Hand-over after the customer visit. They supply cleaning gear from a catalogue to small solar-cleaning firms and farms. They want a powered wet scrubbing head that a worker pushes over solar panels on the end of a telescopic pole. Hand brushes need too many strokes and leave bird droppings behind. Expected sales are 4,000 a year.

It has to fit their kit:
- The pole reaches 5.5 m. Its tip is 32 mm round and straight for 60 mm.
- Power is 24 V from a 200 W adapter or a backpack battery, through a push-button lead with a two-pin GX16 connector (7 A). Rated draw is 105.6 W.
- Water comes in a 10 mm tube at up to 6 bar. Many users bring a tank, so no more than 7 litres a minute at 3 bar.

What the work asks:
- Sweep at least 500 mm in one pass.
- Weigh no more than 5.5 kg without the pole.
- Pack into 650 × 450 × 300 mm with the brushes on and the pole joint folded.
- Every driven brush, however many there are, takes 2 N m continuously and still turns at 100 rpm or more.
- The worker presses with 50 N and also lifts the head by the pole. The pole joint must hold 10 N m.
- The pole meets the glass at 10° to 60°, and its angle changes by 25° within a stroke. The brushes must stay flat without a stop to readjust.
- It runs whole shifts in 40 °C air with 30 °C water. It gets sprayed from all sides but never dipped.
- No metal may touch the glass, even with worn bristles.
- After a jam it stays off until the worker has switched off and on again.
- Worn brushes come off on site without tools.
- A safety cord of up to 5 mm can be tied on.

The customer's price leaves us about €160 for parts and assembly.

**Design reasoning**

**What the pole feels**

I start with the load on the glass. At the mass limit the head weighs 5.5 × 9.81 = 54 N, and the worker adds 50 N. I take wet bristles to drag with 0.3 of their load, so 31 N acts at the glass. A roller would pull the pole one way with those 31 N all day. A single 500 mm disc has no side pull, but it twists the pole with about 104 × 0.3 × 0.2 m = 6 N m, and it doesn't fit the 450 mm depth.

Two discs that turn against each other cancel both. I choose 280 mm plates at 300 mm centres. The bristles reach a radius of 142 mm at the glass, so a pass sweeps 584 mm. Each disc carries 52 N at a mean bristle radius of 120 mm: 52 × 0.3 × 0.12 = 1.9 N m, just inside the 2 N m asked for. The price is a stripe of about 16 mm between the rings that a straight stroke misses, so strokes must overlap.

**Turning the discs on 53 W each**

Half the rated supply is 52.8 W. At 100 rpm, 2 N m is 21 W. A worm gear at 50% would need 42 W from the motor's shaft, and about 63 W into a motor that is two-thirds efficient. That is too much. Three spur stages at about 0.9 each keep 73%. A planetary gearmotor in line with the brush would stack its gearbox on top of the shaft's bearings and use up height, which the 300 mm limits. I therefore lay a flat train level with the shaft's bearings and stand the motor beside the shaft, 59 mm inboard. The motor towers end at 242 mm.

The pairs are 12:42, 12:40 and 13:43, together 38.6:1. That brings a 4,480 rpm motor to 116 rpm. The price aim decides for brushed motors of size 755. At 42 mN m/A, 2 N m needs 2 / (38.6 × 0.73) / 0.042 + 0.2 = 1.9 A cold. The speed is then (24 − 2.7 × 1.9) / 0.042 = 449 rad/s, or 111 rpm at the brush. Hot, I reckon with 4 Ω and 36 mN m/A. That makes 2 / (38.6 × 0.73) / 0.036 + 0.2 = 2.17 A and (24 − 4 × 2.17) / 0.036 = 426 rad/s, or 105 rpm. A last pair of 14:42 would turn the brush faster, but a hot motor would then take 2.4 A, and both together 8% more than the rated draw.

Each driver limits its motor to 3 A, which gives 3.3 N m. The last pair then sees 3.3 / 0.0215 = 153 N, or 153 / (8 × 1 × 0.3) = 64 MPa at the tooth root, which sintered steel bears easily. The life of the tooth flanks over whole shifts must still be worked out for the chosen sinter grade.

Panel frames will knock the discs. I allow 200 N sideways at the plate. With 6001 bearings 38 mm apart, the lower one takes 200 × 104.5 / 38 = 550 N, against a static rating above 2 kN.

Case and lid are die-cast A380, bored after casting. The left gearbox is the right one turned half a turn, so one pair of dies serves both.

**Heat in a shut box**

Spray rules out vents, so the cleaning water has to carry the heat away. Each motor sits in thermal putty in a cup cast on the gear lid. The lid lies on the case without a gasket, and the case ends below in a bearing boss in the open. A 1 mm jet plays on that boss and runs off into the brush. At 2 N m I estimate a motor can near 85 °C, still to be tested. The motor's own cut-out opens at 110 °C.

The water could go through hollow brush shafts, but that needs two rotating seals. One fixed brass nozzle between the discs needs none. Its two 1.5 mm jets point 60° from plumb and pass through windows in the plates into the bristle rings. At 3 bar the water leaves at 24.5 m/s. Over 5.1 mm² of jets, with a discharge factor of 0.77, that is 5.8 litres a minute.

**Frame and skin**

The shells carry no pole load. A flat 4 mm plate of aluminium 5052, cut by laser, ties both gearboxes together; it needs no tool and no bend. A separate bent angle brings in the pole. The joint lies 194 mm behind the shafts, so a 50 N press there adds 9.7 N m to the 10 N m that it holds. Each half of the plate is twisted by half of the sum: 3 × 9,850 / (52 × 4²) = 36 MPa at the narrowest place between arm and drives, against a shear yield of about 110 MPa.

The shells are moulded in ASA, which stands sunlight. ASA grows about 0.07 mm per metre and kelvin more than aluminium, or 0.45 mm over 160 mm and 40 K. The nozzle therefore locates the lower shell, and five slotted pads let it slide 1 mm either way. A 2 mm sponge cord seals the seam.

**A joint that holds and still gives**

The head hangs at most 0.19 m from the hinge: 4.6 × 9.81 × 0.19 = 8.6 N m, so 10 N m is a fair demand. A hand knob turned with 4 N m pulls an M8 stud with about 2.5 kN. Plain wet faces at 14.5 mm radius would hold only 2,500 × 0.2 × 0.0145 = 7 N m. I use 36 face teeth, which set the pole in 10° steps. At 10 N m their flanks push apart with about 530 N, well under the knob's pull.

A locked joint would tip the brushes as the pole is fed. The knob therefore locks only a toothed slider, and the pole socket swings on it between dogs. A stroke needs 25° and the setting moves in 10° steps, so the swing is 25 + 10 = 35°; with 30°, some strokes would run up to 2.5° past a stop. Six dogs would leave the stops between them only 1.2 mm thick at their inner ends, so I use five, which leave 3.7 mm. At 10 N m each dog takes 10 / 0.0147 / 5 = 136 N. If all five bear, that bends their roots with 136 × 4.35 × 6 / (7.3 × 4²) = 30 MPa. Bracket, slider and socket are PA6-GF30 mouldings. The socket is bored to 32.1 mm after moulding, so that its clamp grips the pole at once.

**Brushes as wear parts**

The plates are moulded polypropylene with stapled nylon tufts. A stainless spigot with a hexagon carries each plate. Three balls hold the spigot in the coupling, and lifting a sprung sleeve by 5 mm against 10 to 13 N lets the brush drop out. The M8 screw under the hub ends 41 mm above the glass and the plastic hub around it at 39 mm, so plastic always arrives first.

**Wires, assembly, service**

Tube and lead enter through one grommet at the seam, and the lead is clamped on the arm. A small board beside the water's way, not under it, holds a 7 A fuse, both drivers and a latch. The latch switches both motors off after 1.1 s above 2.7 A, until the supply has been cut. A thermal pad leads the drivers' heat into the plate.

Gearboxes, couplings and brushes are built on the bench. Arm, hinge bracket, drives and board go on the plate. Then come the lower shell, nozzle, tube and lead, and the upper shell with nine screws from below. Pole socket, couplings and brushes go on last. A screw under each boss lets grease in without opening the gearbox.

**Against the hand-over note**

- Sweep: 584 mm against 500 mm, but open because of the 16 mm stripe in the middle. The customer must be asked whether overlapping strokes will do; if not, a fixed strip of bristles must fill the gap.
- Packed size: met, about 585 × 390 × 242 mm with the socket hanging, against 650 × 450 × 300 mm.
- Mass: met on estimate. I aim at 4.0 kg, and the pieces add up to about 4.6 kg of the 5.5 kg allowed.
- Torque and speed: 111 rpm cold and 105 rpm hot by calculation, with the full 24 V at the motors. Hot, 100 rpm takes 4 × 2.17 + 0.036 × 404 = 23.2 V, so the customer's lead and the drivers may lose only 0.8 V; two 5.5 m cores of 1 mm² would lose that alone. With the drivers' loss on top, such a lead misses 100 rpm: it would need thicker cores, or the head a motor of lower resistance. I must ask the customer for its length and cores, and the speed is to be measured too, on that lead. Whether 2 N m can last a whole shift is to be tested.
- Rated draw: about 91 W cold. Hot, I expect 2 × 2.17 A × 24 V = 104 W, so 105.6 W isn't shown to be met: the sum is only 1% under it and rests on a guessed gear efficiency. The draw must be measured hot. Connector and adapter bear it, and also the 6 A limit.
- Water: 5.8 litres a minute, met. The 7 litres allowed would take a discharge factor of 0.93, and plain drilled holes stay near 0.8. The fittings are rated at 10 bar, against 6 bar.
- Pole angle: met. The range is −75° to 75°, and the 35° swing takes in a 25° change within a stroke from any angle asked for.
- 10 N m and the 50 N press: teeth and plate meet it by calculation. The arm, at an estimated 45 MPa, the plastic bracket and the dogs are to be tested.
- Pole, tube and connector fit: met, with a socket 32.1 mm wide and 60 mm deep, a 10 mm union and a two-pin GX16 plug.
- No metal on the glass: met by the head itself, but missed by the metal power connector, which hangs outside it and has to be tied up to the pole. A tie or a loose sleeve can be forgotten, so before release the head's half must get a fixed rubber sleeve that reaches over the other half. How the sleeve is held, and its bore and length, must be worked out with the customer's lead. The model doesn't have it yet. The water union outside has bare steel rings at its ends, so it must become all plastic or be sleeved too.
- Brush change without tools: met.
- Safety cord: it fits the 6.5 mm eye. The strength in a fall is to be tested.
- Heat over a shift, spray and the jam latch: to be tested.
- €160: not costed; parts and assembly must be priced before tools are ordered. Brushed motors, shared gearbox dies, sintered gears and the untooled plate serve it.

Three weak spots remain. The hinge lies behind the brushes, so a 50 N press moves the load 50 × 194 / 95 = 102 mm behind the shafts. That is inside the bristles, but it loads their rear edge and bends the plates' spokes once a turn, so their fatigue must be worked out. Without water, lasting work ends at the motors' cut-out. And the spokes interrupt the water jets as they pass.

design.py (build123d, millimetres) builds the pieces and their assembly, and ends with product, the parts list, where each made piece names the folder of its shop programs. Its other words: bodies: what moves as one, the first standing still; joins: how the copies of a body hold; joints: a tree, each at 0 in the pose drawn; after: joints that move first; holds_by: the pair that keeps a setting, or hand, or load; flexible: thin and springy; stops: copies that meet at the end of a range; couples: gears, screws, belts and cables; springs: their two ends; cables: drawn only; order: each copy with the way it comes from, and how far; show: about six seconds of the product at work; comes_out: pulls right out; tube: a soft hose that may be pinched shut; in_place: wound, tied or threaded where it sits; carries: the load of its use; yearly: how many are made in a year; spec: the ratings, loads, sizes and flows of such a product; turn: leaves its place by turning; drives: what moves each axis; tools: tool points with their payload. Part 1 of 3:

FILE: design.py
"""Twin-disc solar panel cleaning head: two geared 24 V motors turn two disc brushes against each other."""
import functools
import math

from build123d import *


UP = (Align.CENTER, Align.CENTER, Align.MIN)
DOWN = (Align.CENTER, Align.CENTER, Align.MAX)
SIDES = (-1, 1)  # left, right

# ---- Axes; all heights named _Z are from the panel
BRUSH_X = 150  # each brush shaft from the middle
TOWER_X = 91  # each motor from the middle
SHAFT_TURN = {-1: -52, 1: -23}  # where each shaft's cross pin points
PLATE_TURN = {-1: 30, 1: -30}  # how each brush is set on its hexagon
HINGE_Y, HINGE_Z = 194, 153  # pole hinge
TILT_LOW, TILT_HIGH = -75, 75  # the pole above the panel; the empty socket hangs at its low stop
NOZZLE_Y = -22

# ---- Housing
WALL = 2.5
BOTTOM_Z, STEP_Z, SEAM_Z, DECK_Z = 121, 139, 159, 180
FRONT_Y, TAIL_Y, END_X, END_Y = -47, 171, 199, -4
FRONT_R, REAR_R, FLANK_R, TAIL_R = 43, 64, 335, 7  # corners and hollow flanks in plan
FLANK_ANGLE = 63  # where the rear corner runs into the flank
SHELL_DRAFT, TIER_DRAFT = 2, 6
EDGE_R, BLEND_R, SMALL_BLEND_R = 3.5, 2, 1.5
STEP_IN, STEP_H = 4, 3  # the lower tier stands back
ROOT_Z = DECK_Z - 12  # towers, plateau and spine rise from inside the deck
PLATEAU_Y, PLATEAU_R, PLATEAU_DRAFT = 87, 126, 20  # round front of the plateau
CROWN_Y, CROWN_Z, CROWN_R = 62, 196, 620  # its domed top
SCOOP_AT, SCOOP_R, SCOOP_Z, SCOOP_DRAFT = (238, 275), 235, 179, 8  # its hollow rear walls, with a bevel below
SPINE_Z, SPINE_DRAFT = 224, 5
SPINE_PLAN = [(0, -27), (31, -6), (27, 166.5)]  # point, shoulder and rear corner of its top
BOSS_Y, BOSS_D, BOSS_Z = 57, 54, 241
TOWER_D, TOWER_Z, TOWER_DRAFT = 54, 242, 1.5
DIMPLE_D, DIMPLE_DEPTH = 8, 0.4
RIM_T, LOWER_RIM_T = 3.9, 2.9  # both walls thicken toward the seam
GROOVE_W, GROOVE_H, LIP_W, LIP_H, CORD_D = 1.9, 3.8, 1.4, 2.5, 2  # the sponge cord sticks in the upper shell's narrower groove, and the lower shell's lip squeezes it by a third
TAPE_T, TAPE_W, TAPE_GAP, TAPE_Y, TAPE_LEAN = 2, 4, 1.2, 170, 3  # foam tape round the hinge's tongue, leaning with the tail's wall
SHELL_SCREWS = [(185, -3, 177), (52, -30, 177), (135, 47, 177), (62, 100, 188)]  # x, y, end of the pilot hole; on both sides
TAIL_SCREW = (17, 153, 200, 220.5)  # x, y, top of its well, end of the pilot hole; it shuts the seam between tongue and grommet
WELL_D, WELL_WALL, WELL_DRAFT, POST_D, PILOT_D = 7.4, 2.1, 0.7, 7, 2.9  # screw wells below, posts above
DRAINS, DRAIN_D = [(-121, -31), (121, -31), (-5, 148)], 4  # dew and leaks run out here; carrier and arm lie over the holes and baffle splashes
BOSS_SEAL_ID, BOSS_SEAL_OD, BOSS_SEAL_T = 43.6, 54, 5  # foam round each bearing boss, squeezed by 30% between floor and carrier
LEAD_ANGLE = 37  # where the tube and the lead leave the right flank
GROMMET_L, GROMMET_H, GROMMET_GROOVE, GROMMET_RIM, GROMMET_GRIP = 26, 14, 4.6, 1.5, 0.6  # the grip is on the diameter, at shells, tube and lead
TUBE_OFF, LEAD_OFF = 5.5, -7  # their places along the grommet

# ---- Carrier and hinge arm
CARRIER_Z, CARRIER_T = 127, 4
CARRIER_X, CARRIER_Y, CARRIER_R, CARRIER_EAR_R = 178, 37.5, 25, 8
SHELF_XS, SHELF_Y, SHELF_R = (-22, 64), 54, 10  # the carrier is deeper under arm and board
FOOT_Z = CARRIER_Z + CARRIER_T  # gearboxes and arm stand on the carrier
ARM_TOP_Z, ARM_BEND_R, ARM_FRONT_Y, ARM_END_Y = FOOT_Z + CARRIER_T, 5, -4, 158
ARM_EDGE = [(18, ARM_FRONT_Y), (18, 56), (28, 66), (28, 98), (9, 135), (9, ARM_END_Y)]  # right edge of its foot
ARM_SCREWS = [(x, y) for x in (-1, 11) for y in (3, 46)]
WEB_LOW_Z, WEB_TOP_Z, WEB_RISE_YS = 152, 177, (85, 120)  # its upturned web runs from end to end, and rises to carry the hinge
CARRIER_SCREWS, ARM_PAD = [(s * x, y) for x, y in ((50, 15), (BRUSH_X, 38)) for s in SIDES], (0, 125)  # where the lower shell hangs
HANGER_D, HANGER_L, PAD_WASHER_D, PAD_WASHER_T = 7.1, 7, 12, 1  # each screw clamps its washer on a steel standoff, and not on the plastic
PAD_D, PAD_RECESS_D, PAD_PLAY, PAD_TRAVEL = 17.4, 13, 0.2, 1  # the nozzle locates the shell, and every pad slides so far toward it or away
CLIP_AT, CLIP_SCREW_OFF = (25, 82), 11.3  # the lead's P-clip
CLINCH = {4: (5.4, 7.9), 5: (6.4, 8.7)}  # hole and body of the clinch nuts

# ---- Gear train, 38.6:1
STAGES = [(0.6, 12, 42), (0.8, 12, 40), (1, 13, 43)]  # module, pinion, wheel
SHIFT, BACKLASH = 0.3, 0.08  # pinions are shifted out and wheels in; backlash in modules, on each gear
SECOND_ANGLE = 168  # from the brush shaft to the second gear
PIN_D, PIN_L, GEAR_BORE, SHIM_T, SHIM_D = 4, 30, 4.05, 0.5, 8
FIRST_Z, FIRST_PINION_H, FIRST_WHEEL_H, FIRST_PIN_Z = 149.5, 8.6, 5, 137.5  # both gears have 0.4 of end play
SECOND_Z, SECOND_PINION_H, SECOND_WHEEL_H, SECOND_PIN_Z = 138.5, 11.6, 7, 132
WHEEL_Z, WHEEL_HUB_D, WHEEL_HUB_H, WHEEL_H, WHEEL_BORE, WHEEL_PLAY = 136, 26, 5, 8, 14, 0.2
PINION_Z, PINION_H, PINION_GRIP, PINION_LEAD = 157, 7, 0.015, 1  # the bore is ground through its hard case to H6, and is pressed on the motor's h5 shaft; chamfered teeth find their mesh
KEY_W, KEY_L, KEY_SEAT_W, KEY_DEPTH, KEYWAY_DEPTH = 5, 12, 4.97, 3, 2.3  # DIN 6885, P9 in the shaft
CIRCLIP_T, CIRCLIP_GROOVE_D, CIRCLIP_GROOVE_W = 1, 13.4, 1.1  # DIN 471 14 x 1

# ---- Gearbox
CASE_L, CASE_R, CASE_ROOM_R, CASE_FLOOR, ROOM_CORNER = 56, 26.8, 22.6, 3, 0.8
LID_Z, LID_TOP_Z, LID_WALL = 158, 168, 3  # the lid lies on the case metal to metal, so that the motor's heat crosses
OUT_DRAFT, IN_DRAFT = 1, 2
COLUMN_D, COLUMN_Y, SCREW_XS, DOWEL_X = 9.6, 28, (0, -58), -29
LID_SCREW_D, LID_SCREW_PITCH = 4, 0.7
FOOT_XS, FOOT_Y, FOOT_D, FOOT_T = (-14.5, -43.5), 30.6, 10, 4
COLUMN_CORE_D, COLUMN_CORE_Z, PIN_BOSS_D = 5, 143, 9.6  # columns are cored out from below
DOWEL_L, DOWEL_Z, PRESS_D = 12, 152, 3.97  # dowels and gear pins are pressed into the case
SLIP_D, DOWEL_SLOT, PIN_HOLE_D = 4.02, (4.8, 4.04), 4.1  # in the lid one dowel locates, the other clocks it in a slot, and the gear pins have play
BORE_CHAMFER, SEAT_CHAMFER, MOTOR_PILOT_D = 0.3, 0.5, 13.05  # lead-ins of pin holes and of bearing seats
NECK_D, SKIRT_Z, SKIRT_D, SKIRT_TOP_Z, THROAT_D = 44, 105.5, 38, 110.5, 17  # the bearing boss shrouds the coupling
NECK_GROOVES = [(28.4, 117), (33.8, 126)]  # inner diameter and top of the cored rings round seal and bearing
NECK_HOLE_D, SHELL_NECK_HOLE_D = 46, 47  # in the carrier, and in the shell, which grows more with heat
GREASE_AT, GREASE_COLUMN_D, GREASE_CORE_D, GREASE_CORE_Z = (18.8, 0), 6.4, 3.8, 123  # the screw under the boss shuts a grease way that opens below the output wheel
GREASE_SCREW_D, GREASE_PITCH, GREASE_THREAD_L = 3, 0.5, 8
SEAL_Z, SEAL_D, SEAL_W = 112.5, 22, 7
BEARING_ID, BEARING_OD, BEARING_W, BEARING_SPLIT = 12, 28, 8, 17.1  # 6001-2RS
LOWER_BEARING_Z, UPPER_BEARING_Z, END_PLAY = 120, 158, 0.3  # the brush's push goes into the lid, its weight into the case
SEAT_D = 28.01  # H7 in case and lid: both outer rings float
CAP_D, CAP_ROOM_D, CAP_TOP_Z = 35, 24, 170.5
LID_PIN_BOSS_Z = 164
CUP_Z, CUP_D, CUP_BORE, CUP_GAP = 203, 48.8, 42.6, 78  # the motor is bedded in thermal putty in a cup on the lid; its cores rise through a gap of so many degrees
CUP_OUT_DRAFT, CUP_IN_DRAFT = 0.8, 1.3
JOURNAL_D, SHAFT_SEAT_D, SHAFT_COLLAR_D = 12.01, 13.98, 17
TRACK_D, SHAFT_END_D, BODY_BORE = 11.9, 10.97, 11  # the bearing passes clear over the seal's track, and the seal's lips clear over the cross hole
SHAFT_Z, SHAFT_STEP_Z, SHAFT_LEAD = 93, 109, 2

# ---- Motor, size 755
MOTOR_D, MOTOR_L, MOTOR_BOSS_D, MOTOR_BOSS_H, ARMATURE_D = 42.2, 60, 13, 3.5, 28
MOTOR_SHAFT_D, MOTOR_SHAFT_L, MOTOR_SCREW_R, MOTOR_TURN = 3.175, 13, 12.5, 65
MOTOR_TAB_R, MOTOR_TAB_H = 11.8, 6
MOTOR_REAR_H, MOTOR_TAIL = 3, 1  # the shaft stands out of the rear bearing, so that an anvil backs it while the pinion is pressed on
WRAP_Z, WRAP_W, WRAP_T = 205, 12, 0.4  # cloth tape holds both cores to the can, clear of the tower

# ---- Ball-lock brush coupling
PLATE_Z = 62  # top of the brush plate
COLLAR_D, COLLAR_AF, COLLAR_H = 31, 27, 7
NOSE_Z = PLATE_Z + COLLAR_H
NOSE_D, HEAD_D, HEAD_Z, BODY_TOP_Z = 18, 24, 96.2, 106
SOCKET_AF, SOCKET_PILOT_D, SOCKET_TOP_Z, CHIP_ROOM_D, CHIP_ROOM_H = 12.05, 12, 86, 14.4, 3
SLEEVE_D, SLEEVE_Z, SLEEVE_TOP_Z, SLEEVE_LIFT, SLEEVE_PLAY = 30, 75.5, 105, 5, 0.1
SLEEVE_ROOM_D, BALL_ROOM_D, LAND_TOP_Z, ACCESS_D = 22.6, 20.6, 82, 6.5
RING_Z, RING_WIRE = 77, 1.6  # DIN 7993 A18
BALL_D, BALL_R, BALL_Z, BALL_ANGLES = 4, 7, 80.8, (30, 150, 270)
BALL_HOLE_D, BALL_LIP_D, BALL_LIP_R = 4.1, 3.8, 6.25  # the lip keeps a ball in when the brush is off
CROSS_PIN_Z, CROSS_PIN_D, CROSS_PIN_L = 100, 4, 20
LOCK_SPRING = dict(wire=1.2, outer=21.6, active_coils=3, free_length=28, fitted_length=round(HEAD_Z - LAND_TOP_Z, 1))
SPIGOT_AF, SPIGOT_D, SPIGOT_TOP_Z, BALL_GROOVE_D = 11.9, 13.4, 85, 4.4
DRIVE_AF, DRIVE_D, HEX_END_Z, STUB_D, DRIVE_Z = 16.9, 19.2, 50.5, 11.5, 47  # a stub passes the hub's floor, so that the screw clamps steel
HUB_SCREW_D, HUB_PITCH, HUB_THREAD_L, HUB_DRILL_D, HUB_DRILL_L, HUB_WASHER_T = 8, 1.25, 12.5, 6.8, 24, 1.6
TOMMY_D, TOMMY_DEPTH, TOMMY_ANGLE = 3, 4, 120  # hole for a pin spanner in the collar

# ---- Brush
PLATE_D, PLATE_T, PLATE_SKIN, PLATE_RIB, PLATE_EDGE_R = 280, 9, 2.8, 2, 4.5
WINDOW_R, WINDOW_ANGLE, WINDOW_CORNER, WINDOW_DEPTH, SPOKES = (43, 93), 74, 4, 6, 3
HUB_D, HUB_Z, HUB_AF, HUB_FLOOR, HUB_WELL_D = 26, 39, 17, 3.3, 17  # washer and screw lie 2 deep in the hub's well: no steel can meet the glass
SPOKE_RIB, RIB_OFF, RIB_SPLAY, RIB_FILLET, RIB_FULL_R = 3, 4, 10, 2.5, 17  # two ribs under each spoke, as deep as the hub out to this radius
TUFT_ROWS = [(135, 84, 3), (125, 80, 1.5), (115, 74, 0), (105, 68, -1.5)]  # radius, tufts, outward lean of hole and tuft
TUFT_D, TUFT_DEPTH, TUFT_TAPER, TUFT_RIB = 5.5, 6.5, 3.6, 8  # each hole tapers more than it leans, so that the plate draws
TUFT_SPREAD_L, TUFT_TIP_D = 42, 8  # a tuft fans out as its hole does, until it meets its neighbours

# ---- Pole hinge, built about its axis: x runs along the pole and z along the knob's stud; it lies behind the tail
BARREL_R, HINGE_WALL, HINGE_RIB, HINGE_DRAFT = 21, 3, 2, 0.7
TONGUE_FACE, TONGUE_BACK, CHEEK_T, CAP_T = -3, -18, 17, 9
TEETH, TEETH_R, TOOTH_H = 36, (11.5, 17.5), 1  # face serrations of tongue and slider, so high over and under their middle at the rim
ROOT_START, ROOT_DEPTH = 0.6, 1.3  # crests are pointed and cannot rest on each other; the roots are relieved between these depths
STUD_HOLE_D, HINGE_HUB_D = 8.3, 15
TONGUE_FRONT_Y, TONGUE_LOW_Z, HEEL_L = 122, 141, 24
HINGE_BOLTS, BOLT_BOSS_D, BOLT_HOLE_D = [(130, 152), (150, 152), (130, 170), (150, 170)], 11, 5.5  # y, z
EYE_D, EYE_ALONG = 6.5, 25  # lanyard hole in the middle of the tongue's back
EYE_DEPTH, EYE_BOSS_W, EYE_TIE = 13, 13.5, 4.5  # it runs down through a boss, and the lanyard leaves by the tongue's open side
POLE_DEPTH, SOCKET_D, SOCKET_START, SOCKET_END_DRAFT = 60, 40, 22, 1.5  # takes the pole's 32 mm tip
POLE_BORE, CORE_DRAFT = 32.1, 0.5  # moulded under size and bored parallel, so that the clamp grips at once
SOCKET_MOUTH = SOCKET_START + 3.5 + POLE_DEPTH
NECK_W, NECK_R, SLIT_W, SLIT_L, MOUTH_D, MOUTH_T = 28, 6, 4, 45, 46, 3
EAR_AT, EAR_R, EAR_W, EAR_T, EAR_EDGE_R = (SOCKET_MOUTH - 9, 25.5), 7.5, 36, 3.5, 1.5
FLOAT, DOGS, DOG_W, FLOAT_PLAY = 35, 5, 4, 0.3  # the knob locks only a toothed slider; the socket swings so far on it, from dog to dog, and the brushes stay flat
SLIDER_D, SLIDER_T, SLIDER_HUB_D, CHEEK_FLOOR = 35.7, 3, 21, 2.7  # the slider lies inside the socket's cheek
NUT_FLANGE_D, NUT_FLANGE_T, NUT_D, NUT_Z, NUT_GRIP = 27, 2, 13, 9, 0.08  # the nut's flange is the cheek's metal centre, and keeps the socket on without clamping it; its barrel is knurled into the slider's hub
SPRING_POCKET_D, SPRING_POCKET_H = 14, 6.5
HINGE_SPRING = dict(wire=1.2, outer=13, active_coils=3, free_length=15, fitted_length=SPRING_POCKET_H - TONGUE_FACE)
KNOB_D, KNOB_HUB_D, KNOB_HUB_H, KNOB_H = 38, 20, 6, 17
STUD_D, KNOB_STUD, KNOB_PITCH, KNOB_TURNS = 8, 45, 1.25, 2  # so many turns part the teeth
KNOB_WASHER_T = 1.6

# ---- Water
NOZZLE_AF, NOZZLE_Z, NOZZLE_TIP_D, NOZZLE_TIP_H, NOZZLE_THREAD, NOZZLE_PITCH = 24, 101, 18, 5, 20, 1.5
NOZZLE_FLATS, NOZZLE_PLAY, NOZZLE_RUN_OUT = 18, 0.3, 2.3  # flats on its neck aim it in the carrier
LAND_D, LAND_BOTTOM_Z, COLLAR_BORE = 23.7, 120, 24  # its round passes a collar of the shell and seats on the carrier
O_RING_D, O_RING_CORD, O_RING_Z, O_GROOVE_D, O_GROOVE_W = 21.5, 1.5, 124, 21.6, 2.1
JET_D, JET_ANGLE = 1.5, 60  # one jet to each side, through the plate's windows into the ring of bristles; together 4 litres a minute at 3 bar
COOLING_JET_D, COOLING_JET_Z = 1, 113  # one more to each side plays on the bearing boss, and runs off it into the brush; together 1.8 litres a minute
NOZZLE_BORE, NOZZLE_BORE_Z = 11.8, 103  # the port's tap drill
PORT_D, PORT_PITCH, PORT_DEPTH = 13.16, 1.337, 10  # G1/4
TUBE_D, TUBE_BORE, TUBE_BEND_R = 10, 6.5, 50
TUBE_OUT, TUBE_END_ANGLE, TUBE_END = 14, 2, 30  # the loose end: straight, heading, straight into the union
ELBOW_AXIS_H, ELBOW_REACH, FITTING_D, FITTING_BORE, FITTING_INSERT, UNION_L = 16.5, 27, 17, 7, 18.5, 41
NOZZLE_TOP_Z = SEAM_Z - ELBOW_AXIS_H

# ---- Electrics
BOARD_AT, BOARD_W, BOARD_L, BOARD_R, BOARD_T, STANDOFF_L = (42, 17), 40, 70, 2, 1.6, 10  # beside the water's way, not under it
BOARD_HOLES, BOARD_HOLE_D = [(x, y) for x in (-15, 15) for y in (-30, 30)], 3.2
BOARD_SOCKETS = [(0, 0, 29), (1, -11, -17), (2, 8, -17)]  # supply, left motor, right motor: number, x, y
SOCKET_PITCH, SOCKET_HOLE_D, PLUG_TOP = 3.96, 1.7, 16.5  # JST VH
BOARD_Z = CARRIER_Z + STANDOFF_L
DRIVER_Y = -6  # on the board, each motor's driver stands in line with its socket
THERMAL_PAD_W, THERMAL_PAD_L, THERMAL_PAD_T = 32, 14, 7  # it lies under both drivers, squeezed by the board, and leads their heat into the carrier
THERMAL_PAD_AT = (BOARD_AT[0] + sum(x for _, x, _ in BOARD_SOCKETS[1:]) / 2, BOARD_AT[1] + DRIVER_Y)
LEAD_D, CORE_D = 6.5, 2
PLUG_AT, PLUG_WAY, PLUG_L = (97, 151, 153), (0.94, -0.18, -0.29), 39  # the GX16 plug's cable end, and where it points


def polar(r, angle, centre=(0, 0)):
    return centre[0] + r * math.cos(math.radians(angle)), centre[1] + r * math.sin(math.radians(angle))


def slope(angle):
    return math.tan(math.radians(angle))


def heading(a, b):
    return math.degrees(math.atan2(b[1] - a[1], b[0] - a[0]))


REAR_CENTRE = (END_X - REAR_R, END_Y)
FLANK_CENTRE = polar(REAR_R + FLANK_R, FLANK_ANGLE, REAR_CENTRE)
GROMMET_AT = polar(FLANK_R + RIM_T / 2, 180 + LEAD_ANGLE, FLANK_CENTRE)
GROMMET_PLACE = Location((*GROMMET_AT, SEAM_Z), (0, 0, LEAD_ANGLE))  # x points out of the housing
WELLS = [(s * x, y, SEAM_Z, pilot) for x, y, pilot in SHELL_SCREWS for s in SIDES] + [TAIL_SCREW]
PADS = [(*at, CARRIER_Z) for at in CARRIER_SCREWS] + [(*ARM_PAD, FOOT_Z)]
HANGER_DROP = HANGER_L - CARRIER_T

# The gear axes, seen from the brush shaft with the motor at -x
CENTRES = [m * (pinion + wheel) / 2 for m, pinion, wheel in STAGES]
MOTOR_AT = (TOWER_X - BRUSH_X, 0)
SECOND_AT = polar(CENTRES[2], SECOND_ANGLE)
SPAN = math.dist(SECOND_AT, MOTOR_AT)
FIRST_AT = polar(CENTRES[1], heading(SECOND_AT, MOTOR_AT) + math.degrees(math.acos((SPAN**2 + CENTRES[1] ** 2 - CENTRES[0] ** 2) / (2 * SPAN * CENTRES[1]))), SECOND_AT)
LID_SCREWS = [(x, s * COLUMN_Y) for x in SCREW_XS for s in SIDES]
DOWELS = [(DOWEL_X, s * COLUMN_Y) for s in SIDES]
FEET = [(x, s * FOOT_Y) for x in FOOT_XS for s in SIDES]
MOTOR_SCREWS = [polar(s * MOTOR_SCREW_R, MOTOR_TURN, MOTOR_AT) for s in SIDES]
GEAR_PINS = [(FIRST_AT, FIRST_Z - SHIM_T, FIRST_PIN_Z), (SECOND_AT, SECOND_Z - SHIM_T, SECOND_PIN_Z)]  # place, top of its boss, foot of the pin
WHEEL_TOP_Z = WHEEL_Z + WHEEL_HUB_H + WHEEL_H
KEY_Z, CIRCLIP_Z = (WHEEL_Z + WHEEL_TOP_Z) / 2, WHEEL_TOP_Z + WHEEL_PLAY
PINION_BORE = MOTOR_SHAFT_D - PINION_GRIP

# The socket's rim stops on the tongue's two flanks, a little past square
SOCKET_RIM = (SOCKET_START + SOCKET_D / 2 * slope(SOCKET_END_DRAFT), math.sqrt((SOCKET_D / 2) ** 2 - TONGUE_FACE**2))
OVERRUN = math.degrees(math.acos(BARREL_R / math.hypot(*SOCKET_RIM))) - heading((0, 0), SOCKET_RIM)
BACK_ANGLE, HEEL_ANGLE = TILT_HIGH - OVERRUN, TILT_LOW + OVERRUN
BACK_TOP = polar((HINGE_Y - TAIL_Y + 1 + polar(BARREL_R, BACK_ANGLE)[0]) / math.sin(math.radians(BACK_ANGLE)), BACK_ANGLE + 90, polar(BARREL_R, BACK_ANGLE))
TONGUE_TOP_Z = HINGE_Z + BACK_TOP[1]


# ---------------------------------------------------------------- shared shapes


def turned(points, base=0):
    """Half section of a round piece, from (radius, height) points."""
    with BuildSketch(Plane.XZ) as section:
        with BuildLine():
            Polyline(*[(r, z - base) for r, z in points], close=True)
        make_face()
    return section.sketch


def peg(d, start, end, draft):
    """A drafted round, d across at height start, that narrows toward height end."""
    with BuildPart() as solid:
        revolve(turned([(0, start), (d / 2, start), (d / 2 - abs(end - start) * slope(draft), end), (0, end)]), Axis.Z)
    return solid.part


def ring(inner, outer, height):
    with BuildPart() as solid:
        Cylinder(outer / 2, height, align=UP)
        Cylinder(inner / 2, height, align=UP, mode=Mode.SUBTRACT)
    return solid.part


def rib(a, b, width, start, end, draft=HINGE_DRAFT):
    """A drafted rib from a to b, with its root at height start."""
    with BuildPart() as solid:
        with BuildSketch(Plane.XY.offset(start)):
            with Locations(((a[0] + b[0]) / 2, (a[1] + b[1]) / 2)):
                Rectangle(math.dist(a, b), width, rotation=heading(a, b))
        extrude(amount=abs(end - start), dir=(0, 0, math.copysign(1, end - start)), taper=draft)
    return solid.part


def hexagon(af, z):
    with BuildSketch(Plane.XY.offset(z)) as outline:
        RegularPolygon(af / 2, 6, major_radius=False)
    return outline.sketch


def gear_outline(module, teeth, shift, z=0):
    """Involute teeth of 20 degrees with round roots; one tooth points along x."""
    pressure, pitch = math.radians(20), 360 / teeth
    base, tip, root = module * teeth / 2 * math.cos(pressure), module * (teeth / 2 + 1 + shift), module * (teeth / 2 - 1.25 + shift)
    foot = root + module / 4

    def half(r):
        roll = math.acos(min(base / r, 1))
        return math.degrees((math.pi / 2 + 2 * shift * math.tan(pressure) - BACKLASH) / teeth + math.tan(pressure) - pressure - math.tan(roll) + roll)

    start = max(base, foot)
    radii = [start + (tip - start) * (k / 5) ** 1.5 for k in range(6)]
    edges = []
    for k in range(teeth):
        a = k * pitch
        for s in SIDES:
            edges.append(Edge.make_spline([Vector(*polar(r, a + s * half(r))) for r in radii]))
            if start > foot:
                edges.append(Edge.make_line(polar(foot, a + s * half(start)), polar(start, a + s * half(start))))
        edges.append(Edge.make_three_point_arc(polar(tip, a - half(tip)), polar(tip, a), polar(tip, a + half(tip))))
        edges.append(Edge.make_three_point_arc(polar(foot, a + half(start)), polar(root, a + pitch / 2), polar(foot, a + pitch - half(start))))
    with BuildSketch(Plane.XY.offset(z)) as outline:
        make_face(edges)
    return outline.sketch


def pinion_outline(stage, z=0):
    return gear_outline(STAGES[stage][0], STAGES[stage][1], SHIFT, z)


def wheel_outline(stage, z=0):
    return gear_outline(STAGES[stage][0], STAGES[stage][2], -SHIFT, z)


# ---------------------------------------------------------------- housing


def housing_plan(inset, z):
    """The housing's rounded triangle, drawn in by inset."""
    flank, tail_y = FLANK_R + inset, TAIL_Y - inset
    tail_x = FLANK_CENTRE[0] - math.sqrt(flank**2 - (FLANK_CENTRE[1] - tail_y) ** 2)
    turn = polar(REAR_R - inset, FLANK_ANGLE, REAR_CENTRE)
    with BuildSketch(Plane.XY.offset(z)) as plan:
        with BuildLine():
            Line((FRONT_R - END_X, FRONT_Y + inset), (END_X - FRONT_R, FRONT_Y + inset))
            Line((-tail_x, tail_y), (tail_x, tail_y))
            for s in SIDES:
                RadiusArc((s * (END_X - FRONT_R), FRONT_Y + inset), (s * (END_X - inset), END_Y), -s * (FRONT_R - inset))
                RadiusArc((s * (END_X - inset), END_Y), (s * turn[0], turn[1]), -s * (REAR_R - inset))
                RadiusArc((s * turn[0], turn[1]), (s * tail_x, tail_y), s * flank)
        make_face()
        fillet(plan.vertices().group_by(Axis.Y)[-1], TAIL_R - min(inset, WALL))
    return plan.sketch


def tiers(*levels):
    """A solid of the housing's plan through (inset, height) levels."""
    with BuildPart() as solid:
        loft([housing_plan(inset, z) for inset, z in levels], ruled=True)
    return solid.part


def spine_plan(inset, z):
    point, shoulder, rear = SPINE_PLAN
    with BuildSketch(Plane.XY.offset(z)) as plan:
        Polygon(point, shoulder, rear, (-rear[0], rear[1]), (-shoulder[0], shoulder[1]), align=None)
        offset(amount=(SPINE_Z - z) * slope(SPINE_DRAFT) - inset, kind=Kind.INTERSECTION)
    return plan.sketch


def drum(d, top, foot, inset):
    """A round cap with a drafted side and a rounded rim."""
    with BuildPart() as cap:
        add(peg(d - 2 * inset + 2 * (top - foot) * slope(TOWER_DRAFT), foot, top - inset, TOWER_DRAFT))
        fillet(cap.edges().group_by(Axis.Z)[-1], 1 if inset else 2.5)
    return cap.part


def scoop(inset):
    """Hollows a rear flank: the plateau's wall and the bevel under it."""
    r, z = SCOOP_R + inset, SCOOP_Z - inset * slope(22.5)
    with BuildPart() as tool:
        revolve(turned([(0, z - 18), (r - 18, z - 18), (r, z), (r + 25 * slope(SCOOP_DRAFT), z + 25), (0, z + 25)]), Axis.Z)
        fillet(tool.edges().filter_by_position(Axis.Z, z - 0.1, z + 0.1), BLEND_R + inset)
    return tool.part


def plateau(inset):
    """The low dome between the towers, as a whole disc."""
    reach = 170
    with BuildSketch(Plane.XZ) as crown:
        with BuildLine():
            rim = (reach, CROWN_Z - CROWN_R + math.sqrt((CROWN_R - inset) ** 2 - reach**2))
            RadiusArc((0, CROWN_Z - inset), rim, CROWN_R - inset)
            Polyline(rim, (reach, SEAM_Z), (0, SEAM_Z), (0, CROWN_Z - inset))
        make_face()
    with BuildPart() as dome:
        revolve(crown.sketch, Axis.Z)
    with BuildPart() as disc:
        with Locations((0, PLATEAU_Y)):
            add(peg(2 * (PLATEAU_R - inset + (DECK_Z - ROOT_Z) * slope(PLATEAU_DRAFT)), ROOT_Z, CROWN_Z + 4, PLATEAU_DRAFT), rotation=(0, 0, 90))
        with Locations((0, CROWN_Y)):
            add(dome.part, rotation=(0, 0, 90), mode=Mode.INTERSECT)
        if not inset:
            fillet(disc.faces().sort_by(Axis.Z)[-1].outer_wire().edges(), BLEND_R)
            with Locations((0, PLATEAU_Y, DECK_Z)):
                Cylinder(PLATEAU_R + 3 * BLEND_R, 2, align=DOWN, rotation=(0, 0, 90))  # a patch of deck for its foot to blend into
            fillet(disc.edges(Select.NEW).group_by(Axis.Z)[-1], BLEND_R)
    return disc.part


@functools.cache
def upper_skin(inset=0):
    """The upper shell as one solid; with inset, the room in it."""
    top = DECK_Z - inset
    with BuildPart() as spine:
        loft([spine_plan(inset, ROOT_Z + 1), spine_plan(inset, SPINE_Z - inset)], ruled=True)
        fillet(spine.edges().filter_by_position(Axis.Z, DECK_Z, SPINE_Z), 1 if inset else 3)
        with Locations((0, BOSS_Y)):
            add(drum(BOSS_D, BOSS_Z, SPINE_Z - 10, inset), rotation=(0, 0, 90))
        if not inset:
            fillet(spine.edges(Select.NEW), SMALL_BLEND_R)
    with BuildPart() as crown:
        add(plateau(inset))
        if not inset:
            add(spine.part)
            fillet(crown.edges(Select.NEW), BLEND_R)
        extrude(housing_plan(inset + 5, SEAM_Z), CROWN_Z + 8 - SEAM_Z, dir=(0, 0, 1), mode=Mode.INTERSECT)
    with BuildPart() as skin:
        rim, draft = (RIM_T, WELL_DRAFT) if inset else (0, SHELL_DRAFT)  # the wall thickens toward its groove
        add(tiers((rim, SEAM_Z), (rim + (top - SEAM_Z) * slope(draft), top)))
        fillet(skin.edges().group_by(Axis.Z)[-1], 1 if inset else EDGE_R)
        add(crown.part)
        with Locations(*[(s * SCOOP_AT[0], SCOOP_AT[1]) for s in SIDES]):
            add(scoop(inset), rotation=(0, 0, 90), mode=Mode.SUBTRACT)
        add(spine.part)
        for s in SIDES:
            with Locations((s * TOWER_X, 0)):
                add(drum(TOWER_D, TOWER_Z, ROOT_Z, inset), rotation=(0, 0, -90))
            if not inset:
                fillet(skin.edges(Select.NEW), BLEND_R)
                with Locations((s * TOWER_X, 0)):
                    add(peg(DIMPLE_D, TOWER_Z, TOWER_Z - DIMPLE_DEPTH, 60), mode=Mode.SUBTRACT)
        if not inset:  # the blend of the plateau's two rear edges runs on round the bevels
            rear = skin.edges().filter_by(lambda edge: edge.length > 100).filter_by_position(Axis.Z, DECK_Z + 3, CROWN_Z)
            fillet([min(rear, key=lambda edge: edge.distance_to((s * SCOOP_AT[0], SCOOP_AT[1], CROWN_Z))) for s in SIDES], SMALL_BLEND_R)
        split(bisect_by=Plane((0, TAIL_Y - rim, SEAM_Z), z_dir=(0, *polar(-1, draft))))  # the spine's rear face runs flush into the tail's wall
    return skin.part


def well(x, y, top, wall=0):
    """The well of a shell screw, from the underside up to the screw's seat; with wall, the boss round it."""
    d = WELL_D + 2 * (top - WALL - BOTTOM_Z) * slope(WELL_DRAFT) + 2 * wall
    with BuildPart() as solid:
        with Locations((x, y)):
            add(peg(d, BOTTOM_Z, top if wall else top - WALL, WELL_DRAFT))
    return solid.part


def pad(x, y, width, start, end, draft):
    """A drafted oblong that points at the nozzle, so wide at height start."""
    with BuildPart() as solid:
        with BuildSketch(Plane.XY.offset(start)):
            with Locations((x, y)):
                SlotCenterToCenter(2 * PAD_TRAVEL, width, rotation=heading((0, NOZZLE_Y), (x, y)))
        extrude(amount=end - start, taper=draft)
    return solid.part


@functools.cache
def lower_skin(inset=0):
    """The lower shell as one solid, with its screw wells and the nozzle's bore; with inset, the room in it."""
    knee, floor = STEP_Z + inset / 2, BOTTOM_Z + inset
    upper = inset + (SEAM_Z - knee) * slope(SHELL_DRAFT)
    bore = COLLAR_BORE / 2
    with BuildPart() as nozzle_bore:
        revolve(turned([(0, BOTTOM_Z), (bore + 0.7, BOTTOM_Z), (bore + 0.03, BOTTOM_Z + 1.5), (bore - 0.05, CARRIER_Z), (0, CARRIER_Z)]), Axis.Z)
    with BuildPart() as skin:
        add(tiers((upper + STEP_IN + (knee - STEP_H - floor) * slope(TIER_DRAFT), floor), (upper + STEP_IN, knee - STEP_H), (upper, knee), (LOWER_RIM_T if inset else 0, SEAM_Z)))
        fillet(skin.edges().group_by(Axis.Z)[0], 1 if inset else EDGE_R)
        for z in (knee - STEP_H, knee):
            fillet(skin.edges().filter_by_position(Axis.Z, z - 0.1, z + 0.1), BLEND_R)
        for x, y, top, _ in WELLS:
            add(well(x, y, top, WELL_WALL if inset else 0), mode=Mode.SUBTRACT)
        for x, y, top in PADS:
            add(pad(x, y, PAD_D, BOTTOM_Z, top - PAD_PLAY, 2) if inset else pad(x, y, PAD_RECESS_D, BOTTOM_Z, top - HANGER_DROP, 2), mode=Mode.SUBTRACT)
        with Locations((0, NOZZLE_Y)):
            add(peg(COLLAR_BORE + 2 * WALL, BOTTOM_Z, CARRIER_Z - PAD_PLAY, 2) if inset else nozzle_bore.part, mode=Mode.SUBTRACT)
    return skin.part


def seam_openings():
    """What the grommet and the hinge's tongue take out of both shells."""
    low, high = TONGUE_LOW_Z - TAPE_GAP, TONGUE_TOP_Z + TAPE_GAP
    left, right, flare = TONGUE_BACK - TAPE_GAP, TONGUE_FACE + TAPE_GAP, (high - SEAM_Z) * slope(0.55)
    with BuildPart() as openings:
        with BuildSketch(Plane.XZ.offset(-TAIL_Y - 2)):
            Polygon((left, low), (right, low), (right + flare, SEAM_Z), (right, high), (left, high), (left - flare, SEAM_Z), align=None)
        extrude(amount=14)
        with BuildSketch(Plane(GROMMET_PLACE * Plane.YZ.location)):
            SlotOverall(GROMMET_L, GROMMET_H)
        extrude(amount=4, both=True)
    return openings.part


def seam_band(width, height):
    """A drafted band that stands on the seam, all round, in the middle of the upper shell's rim."""
    outer, inner, taper = (RIM_T - width) / 2, (RIM_T + width) / 2, height * slope(1.2)
    with BuildPart() as band:
        add(tiers((outer, SEAM_Z), (outer + taper, SEAM_Z + height)))
        add(tiers((inner, SEAM_Z), (inner - taper, SEAM_Z + height)), mode=Mode.SUBTRACT)
    return band.part


def make_upper_shell():
    with BuildPart() as room:
        add(upper_skin(WALL))
        for x, y, foot, pilot in WELLS:
            with Locations((x, y)):
                add(peg(POST_D + 2 * (pilot + 8 - foot) * slope(WELL_DRAFT), pilot + 8, foot, WELL_DRAFT), mode=Mode.SUBTRACT)
                add(peg(PILOT_D, foot, pilot, 0.5))
    with BuildPart() as shell:
        add(upper_skin())
        add(room.part, mode=Mode.SUBTRACT)
        add(seam_band(GROOVE_W, GROOVE_H), mode=Mode.SUBTRACT)
        add(seam_openings(), mode=Mode.SUBTRACT)
    return shell.part


def make_lower_shell():
    with BuildPart() as lip:
        add(seam_band(LIP_W, LIP_H))
        with Locations(GROMMET_PLACE):
            Box(10, GROMMET_L + 0.4, 10, mode=Mode.SUBTRACT)
    with BuildPart() as shell:
        add(lower_skin())
        add(lower_skin(WALL), mode=Mode.SUBTRACT)
        add(lip.part)
        add(well(*TAIL_SCREW[:3], WELL_WALL))  # it rises into the spine
        add(well(*TAIL_SCREW[:3]), mode=Mode.SUBTRACT)
        floor = BOTTOM_Z + WALL
        for holes, d in (([at[:3] for at in WELLS], 3.9), ([(*at, floor) for at in DRAINS], DRAIN_D), ([(s * BRUSH_X, 0, floor) for s in SIDES], SHELL_NECK_HOLE_D)):
            with Locations(*holes):
                add(peg(d + 0.1, 0, -WALL, 1), mode=Mode.SUBTRACT)
        for x, y, top in PADS:
            add(pad(x, y, HANGER_D + 2 * PAD_PLAY, top - HANGER_DROP, top, -1), mode=Mode.SUBTRACT)
        add(seam_openings(), mode=Mode.SUBTRACT)
    return shell.part


@functools.cache
def seal_cords():
    """The cord on the floor of the upper shell's groove, whose ends butt on the grommet and on the tongue's tape: short and long length."""
    path = housing_plan(RIM_T / 2, SEAM_Z + GROOVE_H - CORD_D / 2).wire()
    with BuildPart() as cord:
        with BuildSketch(Plane(path @ 0, z_dir=path % 0)):
            Circle(CORD_D / 2)
        sweep(path=path)
        add(seam_openings(), mode=Mode.SUBTRACT)
    return cord.solids().sort_by(SortBy.VOLUME)


def make_short_seal_cord():
    return seal_cords()[0]


def make_long_seal_cord():
    return seal_cords()[-1]


def make_boss_seal():
    """The foam ring as it is cut, before the lower shell squeezes it."""
    return ring(BOSS_SEAL_ID, BOSS_SEAL_OD, BOSS_SEAL_T)


def make_tongue_tape():
    """The tape as it is wound on, before the shells squeeze it."""
    rise, draft = (TONGUE_TOP_Z - TONGUE_LOW_Z) / math.cos(math.radians(TAPE_LEAN)), (TONGUE_FACE - TONGUE_BACK) * slope(HINGE_DRAFT)
    with BuildPart() as tape:
        with BuildSketch(Plane((0, TAPE_Y, TONGUE_LOW_Z), x_dir=(1, 0, 0), z_dir=(0, *polar(-1, TAPE_LEAN)))):
            tongue = Polygon((TONGUE_FACE, 0), (TONGUE_FACE, rise), (TONGUE_BACK, rise - draft), (TONGUE_BACK, draft), align=None)
            offset(amount=TAPE_T)
            add(tongue, mode=Mode.SUBTRACT)
        extrude(amount=TAPE_W, dir=(0, -1, 0))
    return tape.part


def make_grommet():
    with BuildPart() as grommet:
        with BuildSketch(Plane.YZ):
            SlotOverall(GROMMET_L + 2 * GROMMET_RIM, GROMMET_H + 2 * GROMMET_RIM)
        extrude(amount=GROMMET_GROOVE / 2 + GROMMET_RIM, both=True)
        fillet(grommet.faces().filter_by(Axis.X).edges(), 0.8)
        with BuildSketch(Plane.YZ):
            SlotOverall(GROMMET_L + 8, GROMMET_H + 8)
            SlotOverall(GROMMET_L + GROMMET_GRIP, GROMMET_H + GROMMET_GRIP, mode=Mode.SUBTRACT)
        extrude(amount=GROMMET_GROOVE / 2, both=True, mode=Mode.SUBTRACT)
        for y, d in ((TUBE_OFF, TUBE_D), (LEAD_OFF, LEAD_D)):
            with Locations((0, y)):
                Cylinder((d - GROMMET_GRIP) / 2, 20, rotation=(0, 90, 0), mode=Mode.SUBTRACT)
    return grommet.part


# ---------------------------------------------------------------- carrier and hinge arm

WEB_BEND_X = TONGUE_BACK + ARM_BEND_R  # where the arm's foot ends and its bend begins
CLIP_SCREW = (CLIP_AT[0] - CLIP_SCREW_OFF, CLIP_AT[1])
FOOT_SCREWS = [(s * (BRUSH_X + x), s * y) for s in SIDES for x, y in FEET]
STANDOFFS = [(BOARD_AT[0] + x, BOARD_AT[1] + y) for x, y in BOARD_HOLES]


def nozzle_neck(play=0):
    with BuildSketch() as neck:
        Circle((NOZZLE_THREAD + play) / 2)
        Rectangle(2 * NOZZLE_THREAD, NOZZLE_FLATS + play, mode=Mode.INTERSECT)
    return neck.sketch


def carrier_flat():
    """The crossbar under both drives."""
    (left, right), flare = SHELF_XS, SHELF_Y - CARRIER_Y
    with BuildSketch() as flat:
        Polygon((-CARRIER_X, -CARRIER_Y), (CARRIER_X, -CARRIER_Y), (CARRIER_X, CARRIER_Y), (right + flare, CARRIER_Y), (right, SHELF_Y), (left, SHELF_Y), (left - flare, CARRIER_Y), (-CARRIER_X, CARRIER_Y), align=None)
        fillet(flat.vertices().filter_by(lambda v: abs(v.X) < BRUSH_X), SHELF_R)
        fillet(flat.vertices().filter_by(lambda v: abs(v.X) > BRUSH_X), CARRIER_R)
        with Locations(*CARRIER_SCREWS[2:]):
            Circle(CARRIER_EAR_R)
        fillet(flat.vertices().filter_by(lambda v: abs(abs(v.X) - BRUSH_X) < CARRIER_EAR_R + 1 and 0 < v.Y < CARRIER_Y + 0.1), 2)
        with Locations(*[(s * SHELL_SCREWS[1][0], SHELL_SCREWS[1][1] - 8) for s in SIDES]):
            SlotCenterToCenter(16, 16, rotation=90, mode=Mode.SUBTRACT)  # round the front screw wells
        with Locations((0, NOZZLE_Y)):
            add(nozzle_neck(NOZZLE_PLAY), mode=Mode.SUBTRACT)
        for holes, d in (([(s * BRUSH_X, 0) for s in SIDES], NECK_HOLE_D), (FOOT_SCREWS + ARM_SCREWS, CLINCH[4][0]), (CARRIER_SCREWS, HANGER_D), (STANDOFFS, 4.2)):
            with Locations(*holes):
                Circle(d / 2, mode=Mode.SUBTRACT)
    return flat.sketch


def make_carrier():
    with BuildPart() as carrier:
        extrude(carrier_flat(), CARRIER_T, dir=(0, 0, 1))
    return carrier.part


def arm_foot():
    with BuildSketch() as foot:
        Polygon(*ARM_EDGE, (WEB_BEND_X, ARM_END_Y), (WEB_BEND_X, ARM_FRONT_Y), align=None)
        fillet(foot.vertices().filter_by(lambda v: v.X > 0), 4)
        for holes, d in ((ARM_SCREWS, 4.5), ([CLIP_SCREW], CLINCH[4][0]), ([ARM_PAD], HANGER_D)):
            with Locations(*holes):
                Circle(d / 2, mode=Mode.SUBTRACT)
    return foot.sketch


def arm_web():
    """The upturned web above its bend, in y and in height over the arm's underside."""
    foot, low, top = CARRIER_T + ARM_BEND_R, WEB_LOW_Z - FOOT_Z, WEB_TOP_Z - FOOT_Z
    with BuildSketch() as web:
        Polygon((ARM_FRONT_Y, foot), (ARM_END_Y, foot), (ARM_END_Y, top), (WEB_RISE_YS[1], top), (WEB_RISE_YS[0], low), (ARM_FRONT_Y, low), align=None)
        fillet(web.vertices().filter_by(lambda v: v.Y > foot + 1), 4)
        with Locations(*[(y, z - FOOT_Z) for y, z in HINGE_BOLTS]):
            Circle(CLINCH[5][0] / 2, mode=Mode.SUBTRACT)
    return web.sketch


def make_hinge_arm():
    """An angle that lies across the carrier and brings it the pole's load."""
    with BuildPart() as arm:
        extrude(arm_foot(), CARRIER_T, dir=(0, 0, 1))
        with BuildSketch(Plane.XZ.offset(-ARM_FRONT_Y)):
            with Locations((WEB_BEND_X, CARRIER_T + ARM_BEND_R)):
                Circle(ARM_BEND_R + CARRIER_T)
                Circle(ARM_BEND_R, mode=Mode.SUBTRACT)
                Rectangle(20, 20, align=(Align.MAX, Align.MAX), mode=Mode.INTERSECT)
        extrude(amount=ARM_FRONT_Y - ARM_END_Y)
        with BuildSketch(Plane.YZ.offset(TONGUE_BACK)):
            add(arm_web())
        extrude(amount=CARRIER_T, dir=(-1, 0, 0))
    return arm.part


# ---------------------------------------------------------------- gearbox


def case_plan(r, z):
    with BuildSketch(Plane.XY.offset(z)) as plan:
        with Locations((-CASE_L / 2, 0)):
            SlotCenterToCenter(CASE_L, 2 * r)
    return plan.sketch


def tub(r, start, end, draft, corner=0):
    """The case's oblong, 2 r wide at height start, that narrows toward height end and is rounded there."""
    with BuildPart() as solid:
        loft([case_plan(r, start), case_plan(r - abs(end - start) * slope(draft), end)], ruled=True)
        if corner:
            fillet(solid.edges().filter_by_position(Axis.Z, end - 0.1, end + 0.1), corner)
    return solid.part


RIM_H = LID_Z - FOOT_Z
RIM_R, RIM_ROOM_R = CASE_R - RIM_H * slope(OUT_DRAFT), CASE_ROOM_R + (RIM_H - CASE_FLOOR) * slope(IN_DRAFT)
RIM_COLUMN_D = COLUMN_D - 2 * RIM_H * slope(OUT_DRAFT)

def case_blank(stock=0):
    """The gear case without its machined holes; with stock on the faces that are milled. z = 0 is under its feet."""
    top, skirt = RIM_H + stock, SKIRT_Z - FOOT_Z
    (seal_d, seal_top), (bearing_d, bearing_top) = NECK_GROOVES
    with BuildPart() as shroud:
        grooves = [(SKIRT_D / 2, bearing_top), (bearing_d / 2 + 0.3, bearing_top), (bearing_d / 2, seal_top), (seal_d / 2 + 0.2, seal_top), (seal_d / 2, SKIRT_TOP_Z)]
        revolve(turned([(0, SKIRT_Z), (SKIRT_D / 2 + 0.5, SKIRT_Z), *grooves, (THROAT_D / 2 + 0.1, SKIRT_TOP_Z), (THROAT_D / 2, SEAL_Z + stock), (0, SEAL_Z + stock)], FOOT_Z), Axis.Z)
        with Locations(GREASE_AT):
            add(peg(GREASE_COLUMN_D + 0.8, 0, skirt, OUT_DRAFT), mode=Mode.SUBTRACT)
    with BuildPart() as case:
        add(tub(CASE_R, 0, top, OUT_DRAFT))
        for x, y in FEET:
            with BuildSketch():
                with Locations((x, y - math.copysign(3, y))):
                    SlotCenterToCenter(6, FOOT_D, rotation=90)
            extrude(amount=FOOT_T, taper=3)
        add(tub(RIM_ROOM_R + stock * slope(IN_DRAFT), top, CASE_FLOOR, IN_DRAFT, ROOM_CORNER), mode=Mode.SUBTRACT)
        with Locations(*LID_SCREWS, *DOWELS):
            add(peg(COLUMN_D, 0, top, OUT_DRAFT))
            add(peg(COLUMN_CORE_D + 0.6, 0, COLUMN_CORE_Z - FOOT_Z, IN_DRAFT), mode=Mode.SUBTRACT)
        for at, boss_z, pin_z in GEAR_PINS:
            with Locations(at):
                add(peg(PIN_BOSS_D, 1, boss_z - FOOT_Z + stock, IN_DRAFT))
                add(peg(COLUMN_CORE_D + 0.4, 0, pin_z - FOOT_Z, IN_DRAFT), mode=Mode.SUBTRACT)
        add(peg(NECK_D + 0.8, 0, skirt, OUT_DRAFT))
        add(shroud.part, mode=Mode.SUBTRACT)
        with Locations(GREASE_AT):
            add(peg(GREASE_CORE_D, CASE_FLOOR, GREASE_CORE_Z - FOOT_Z, IN_DRAFT), mode=Mode.SUBTRACT)
        with Locations(*FEET):
            add(peg(4.8, FOOT_T, 0, IN_DRAFT), mode=Mode.SUBTRACT)
    return case.part


def make_gear_case():
    floor = FOOT_Z + CASE_FLOOR
    with BuildPart() as case:
        add(case_blank())
        seats = [(0, SEAL_Z), (SEAL_D / 2, SEAL_Z), (SEAL_D / 2, LOWER_BEARING_Z - SEAT_CHAMFER), (SEAL_D / 2 + SEAT_CHAMFER, LOWER_BEARING_Z)]
        seats += [(SEAT_D / 2, LOWER_BEARING_Z), (SEAT_D / 2, floor - SEAT_CHAMFER), (SEAT_D / 2 + SEAT_CHAMFER, floor), (0, floor)]
        revolve(turned(seats, FOOT_Z), Axis.Z, mode=Mode.SUBTRACT)
        for at, top, d in [(at, LID_Z, LID_SCREW_D) for at in LID_SCREWS] + [(at, LID_Z, PRESS_D) for at in DOWELS] + [(at, z, PRESS_D) for at, z, _ in GEAR_PINS]:
            with Locations((*at, top - FOOT_Z)):
                CounterSinkHole(d / 2, PIN_D / 2 + BORE_CHAMFER, depth=top - FOOT_Z, counter_sink_angle=90)
        with Locations((*GREASE_AT, SKIRT_Z - FOOT_Z)):
            Cylinder(GREASE_SCREW_D / 2, GREASE_THREAD_L, align=UP, mode=Mode.SUBTRACT)
            Cylinder((GREASE_SCREW_D - GREASE_PITCH) / 2, GREASE_CORE_Z - SKIRT_Z, align=UP, mode=Mode.SUBTRACT)
    return case.part


def motor_cup(stock):
    """It rises from the lid's rim, and takes the heat from the side of the motor's can."""
    floor, top = LID_TOP_Z - LID_Z, CUP_Z - LID_Z
    with BuildPart() as room:
        add(peg(CUP_BORE + 2 * (top - floor) * slope(CUP_IN_DRAFT), top, floor, CUP_IN_DRAFT))
        fillet(room.edges().group_by(Axis.Z)[0], ROOM_CORNER)
        with BuildSketch(Plane.XY.offset(top)):
            Polygon((0, 0), *[polar(CUP_D, 180 + s * CUP_GAP / 2) for s in SIDES], align=None)
        extrude(amount=top - floor, dir=(0, 0, -1), taper=IN_DRAFT)
    with BuildPart() as cup:
        add(peg(CUP_D + 2 * stock * slope(CUP_OUT_DRAFT), -stock, top, CUP_OUT_DRAFT))
        add(room.part, mode=Mode.SUBTRACT)
    return cup.part


def lid_blank(stock=0):
    """The gear lid without its machined holes; with stock on the faces that are milled. z = 0 is its rim."""
    top, ceiling = LID_TOP_Z - LID_Z, LID_TOP_Z - LID_WALL - LID_Z
    with BuildPart() as lid:
        add(tub(RIM_R + stock * slope(IN_DRAFT), -stock, top, IN_DRAFT, 1.5))
        with Locations(MOTOR_AT):
            add(motor_cup(stock))
        add(tub(RIM_ROOM_R + stock * slope(3), -stock, ceiling, 3, ROOM_CORNER), mode=Mode.SUBTRACT)
        with Locations(*LID_SCREWS, *DOWELS):
            add(peg(RIM_COLUMN_D + 2 * stock * slope(OUT_DRAFT), -stock, top, OUT_DRAFT))
        add(peg(CAP_D + 0.8, ceiling + 1, -stock, 3))
        add(peg(CAP_D - 2, top - 1, CAP_TOP_Z - LID_Z, 30))
        for at, z in ((FIRST_AT, LID_PIN_BOSS_Z), (SECOND_AT, LID_Z)):
            with Locations(at):
                add(peg(PIN_BOSS_D - 0.4, ceiling + 1, z - LID_Z - stock, 3))
        add(peg(CAP_ROOM_D + 2 * stock * slope(3), -stock, CAP_TOP_Z - LID_WALL - LID_Z, 3), mode=Mode.SUBTRACT)
        with Locations(*LID_SCREWS):
            add(peg(4.9 + 2 * stock * slope(1.5), -stock, top, 1.5), mode=Mode.SUBTRACT)
        with Locations(*MOTOR_SCREWS):
            add(peg(3.6, ceiling, top, 3), mode=Mode.SUBTRACT)
    return lid.part


def make_gear_lid():
    with BuildPart() as lid:
        add(lid_blank())
        revolve(turned([(0, 0), (SEAT_D / 2 + SEAT_CHAMFER, 0), (SEAT_D / 2, SEAT_CHAMFER), (SEAT_D / 2, BEARING_W + END_PLAY), (0, BEARING_W + END_PLAY)]), Axis.Z, mode=Mode.SUBTRACT)
        for at, z, d in [(at, LID_Z, SLIP_D) for at in DOWELS] + [(SECOND_AT, LID_Z, PIN_HOLE_D), (FIRST_AT, LID_PIN_BOSS_Z, PIN_HOLE_D), (MOTOR_AT, LID_TOP_Z - LID_WALL, MOTOR_PILOT_D)]:
            with Locations(Location((*at, z - LID_Z), (180, 0, 0))):
                CounterSinkHole(d / 2, d / 2 + BORE_CHAMFER, depth=LID_TOP_Z - z, counter_sink_angle=90)
        with BuildSketch():
            with Locations(DOWELS[1]):
                SlotOverall(*DOWEL_SLOT, rotation=90)
        extrude(amount=LID_TOP_Z - LID_Z, mode=Mode.SUBTRACT)
    return lid.part


PINION_TIP_R = STAGES[0][0] * (STAGES[0][1] / 2 + 1 + SHIFT)


def make_motor_pinion():
    with BuildPart() as pinion:
        extrude(pinion_outline(0), PINION_H, dir=(0, 0, 1))
        revolve(turned([(PINION_TIP_R - PINION_LEAD, 0), (PINION_TIP_R + 1, 0), (PINION_TIP_R + 1, PINION_LEAD + 1)]), Axis.Z, mode=Mode.SUBTRACT)
        with Locations((0, 0, PINION_H)):
            CounterSinkHole(PINION_BORE / 2, PINION_BORE / 2 + BORE_CHAMFER, counter_sink_angle=90)
    return pinion.part


def compound_gear(stage, pinion_h, wheel_h):
    """The wheel of one stage on top of the pinion of the next."""
    with BuildPart() as gear:
        extrude(pinion_outline(stage + 1), pinion_h, dir=(0, 0, 1))
        extrude(wheel_outline(stage, pinion_h), wheel_h, dir=(0, 0, 1))
        with Locations(Location((0, 0, 0), (180, 0, 0))):
            CounterSinkHole(GEAR_BORE / 2, GEAR_BORE / 2 + BORE_CHAMFER, counter_sink_angle=90)
    return gear.part


def make_first_gear():
    return compound_gear(0, FIRST_PINION_H, FIRST_WHEEL_H)


def make_second_gear():
    return compound_gear(1, SECOND_PINION_H, SECOND_WHEEL_H)


def keyed_bore(d):
    with BuildSketch() as bore:
        Circle(d / 2)
        RectangleRounded(WHEEL_BORE / 2 + KEYWAY_DEPTH, KEY_W + 0.05, 0.2, align=(Align.MIN, Align.CENTER))
    return bore.sketch


def make_output_wheel():
    with BuildPart() as wheel:
        Cylinder(WHEEL_HUB_D / 2, WHEEL_HUB_H, align=UP)
        extrude(wheel_outline(2, WHEEL_HUB_H), WHEEL_H, dir=(0, 0, 1))
        extrude(keyed_bore(WHEEL_BORE), WHEEL_HUB_H + WHEEL_H, dir=(0, 0, 1), mode=Mode.SUBTRACT)
        Cone(WHEEL_BORE / 2 + BORE_CHAMFER, WHEEL_BORE / 2, BORE_CHAMFER, align=UP, mode=Mode.SUBTRACT)
    return wheel.part


SHAFT_COLLAR_Z, SHAFT_TOP_Z = LOWER_BEARING_Z + BEARING_W, UPPER_BEARING_Z + BEARING_W


def shaft_outline(stock=0):
    """The shaft's lower and upper half, each from its end to the collar; with stock on what is ground."""
    end, track, journal, seat = (d / 2 + stock for d in (SHAFT_END_D, TRACK_D, JOURNAL_D, SHAFT_SEAT_D))
    collar = SHAFT_COLLAR_D / 2
    lower = [(end - 0.5 - stock, SHAFT_Z), (end, SHAFT_Z + 0.5 + stock), (end, SHAFT_STEP_Z - SHAFT_LEAD), (track, SHAFT_STEP_Z), (track, SEAL_Z + SEAL_W), (journal, LOWER_BEARING_Z)]
    lower += [(journal, SHAFT_COLLAR_Z), (collar, SHAFT_COLLAR_Z), (collar, WHEEL_Z)]
    upper = [(journal - 0.6 - stock, SHAFT_TOP_Z), (journal, SHAFT_TOP_Z - 0.6 - stock), (journal, UPPER_BEARING_Z), (seat - 0.3 - stock, UPPER_BEARING_Z), (seat, UPPER_BEARING_Z - 0.3 - stock), (seat, WHEEL_Z)]
    return lower, upper


def make_output_shaft():
    lower, upper = shaft_outline()
    with BuildPart() as shaft:
        revolve(turned([(0, SHAFT_Z), *lower, *upper[::-1], (0, SHAFT_TOP_Z)], SHAFT_Z), Axis.Z)
        with Locations((0, 0, CIRCLIP_Z - SHAFT_Z)):
            add(ring(CIRCLIP_GROOVE_D, SHAFT_COLLAR_D, CIRCLIP_GROOVE_W), mode=Mode.SUBTRACT)
        with BuildSketch(Plane.YZ.offset(WHEEL_BORE / 2 - KEY_DEPTH)):
            with Locations((0, KEY_Z - SHAFT_Z)):
                SlotOverall(KEY_L, KEY_SEAT_W, rotation=90)
        extrude(amount=KEY_W, mode=Mode.SUBTRACT)
        with Locations((0, 0, CROSS_PIN_Z - SHAFT_Z)):
            Cylinder(CROSS_PIN_D / 2, 20, rotation=(0, 90, 0), mode=Mode.SUBTRACT)
    return shaft.part


# ---------------------------------------------------------------- coupling and brush

BALL_CONE = (BALL_HOLE_D - BALL_LIP_D) / 2 / slope(59)  # the drill's point makes the lip


def body_outline():
    """Outside and bore of the coupling's body, each from its nose to its head."""
    nose, head, pilot, bore, step = NOSE_D / 2, HEAD_D / 2, SOCKET_PILOT_D / 2, BODY_BORE / 2, SOCKET_TOP_Z + CHIP_ROOM_H
    outside = [(nose - 0.5, NOSE_Z), (nose, NOSE_Z + 0.5), (nose, HEAD_Z), (head - 0.3, HEAD_Z), (head, HEAD_Z + 0.3), (head, BODY_TOP_Z - 0.5), (head - 0.5, BODY_TOP_Z)]
    return outside, [(pilot + 1.1, NOSE_Z), (pilot, NOSE_Z + 1.1), (pilot, step), (bore, step + (pilot - bore) / slope(70)), (bore, BODY_TOP_Z - 0.5), (bore + 0.5, BODY_TOP_Z)]
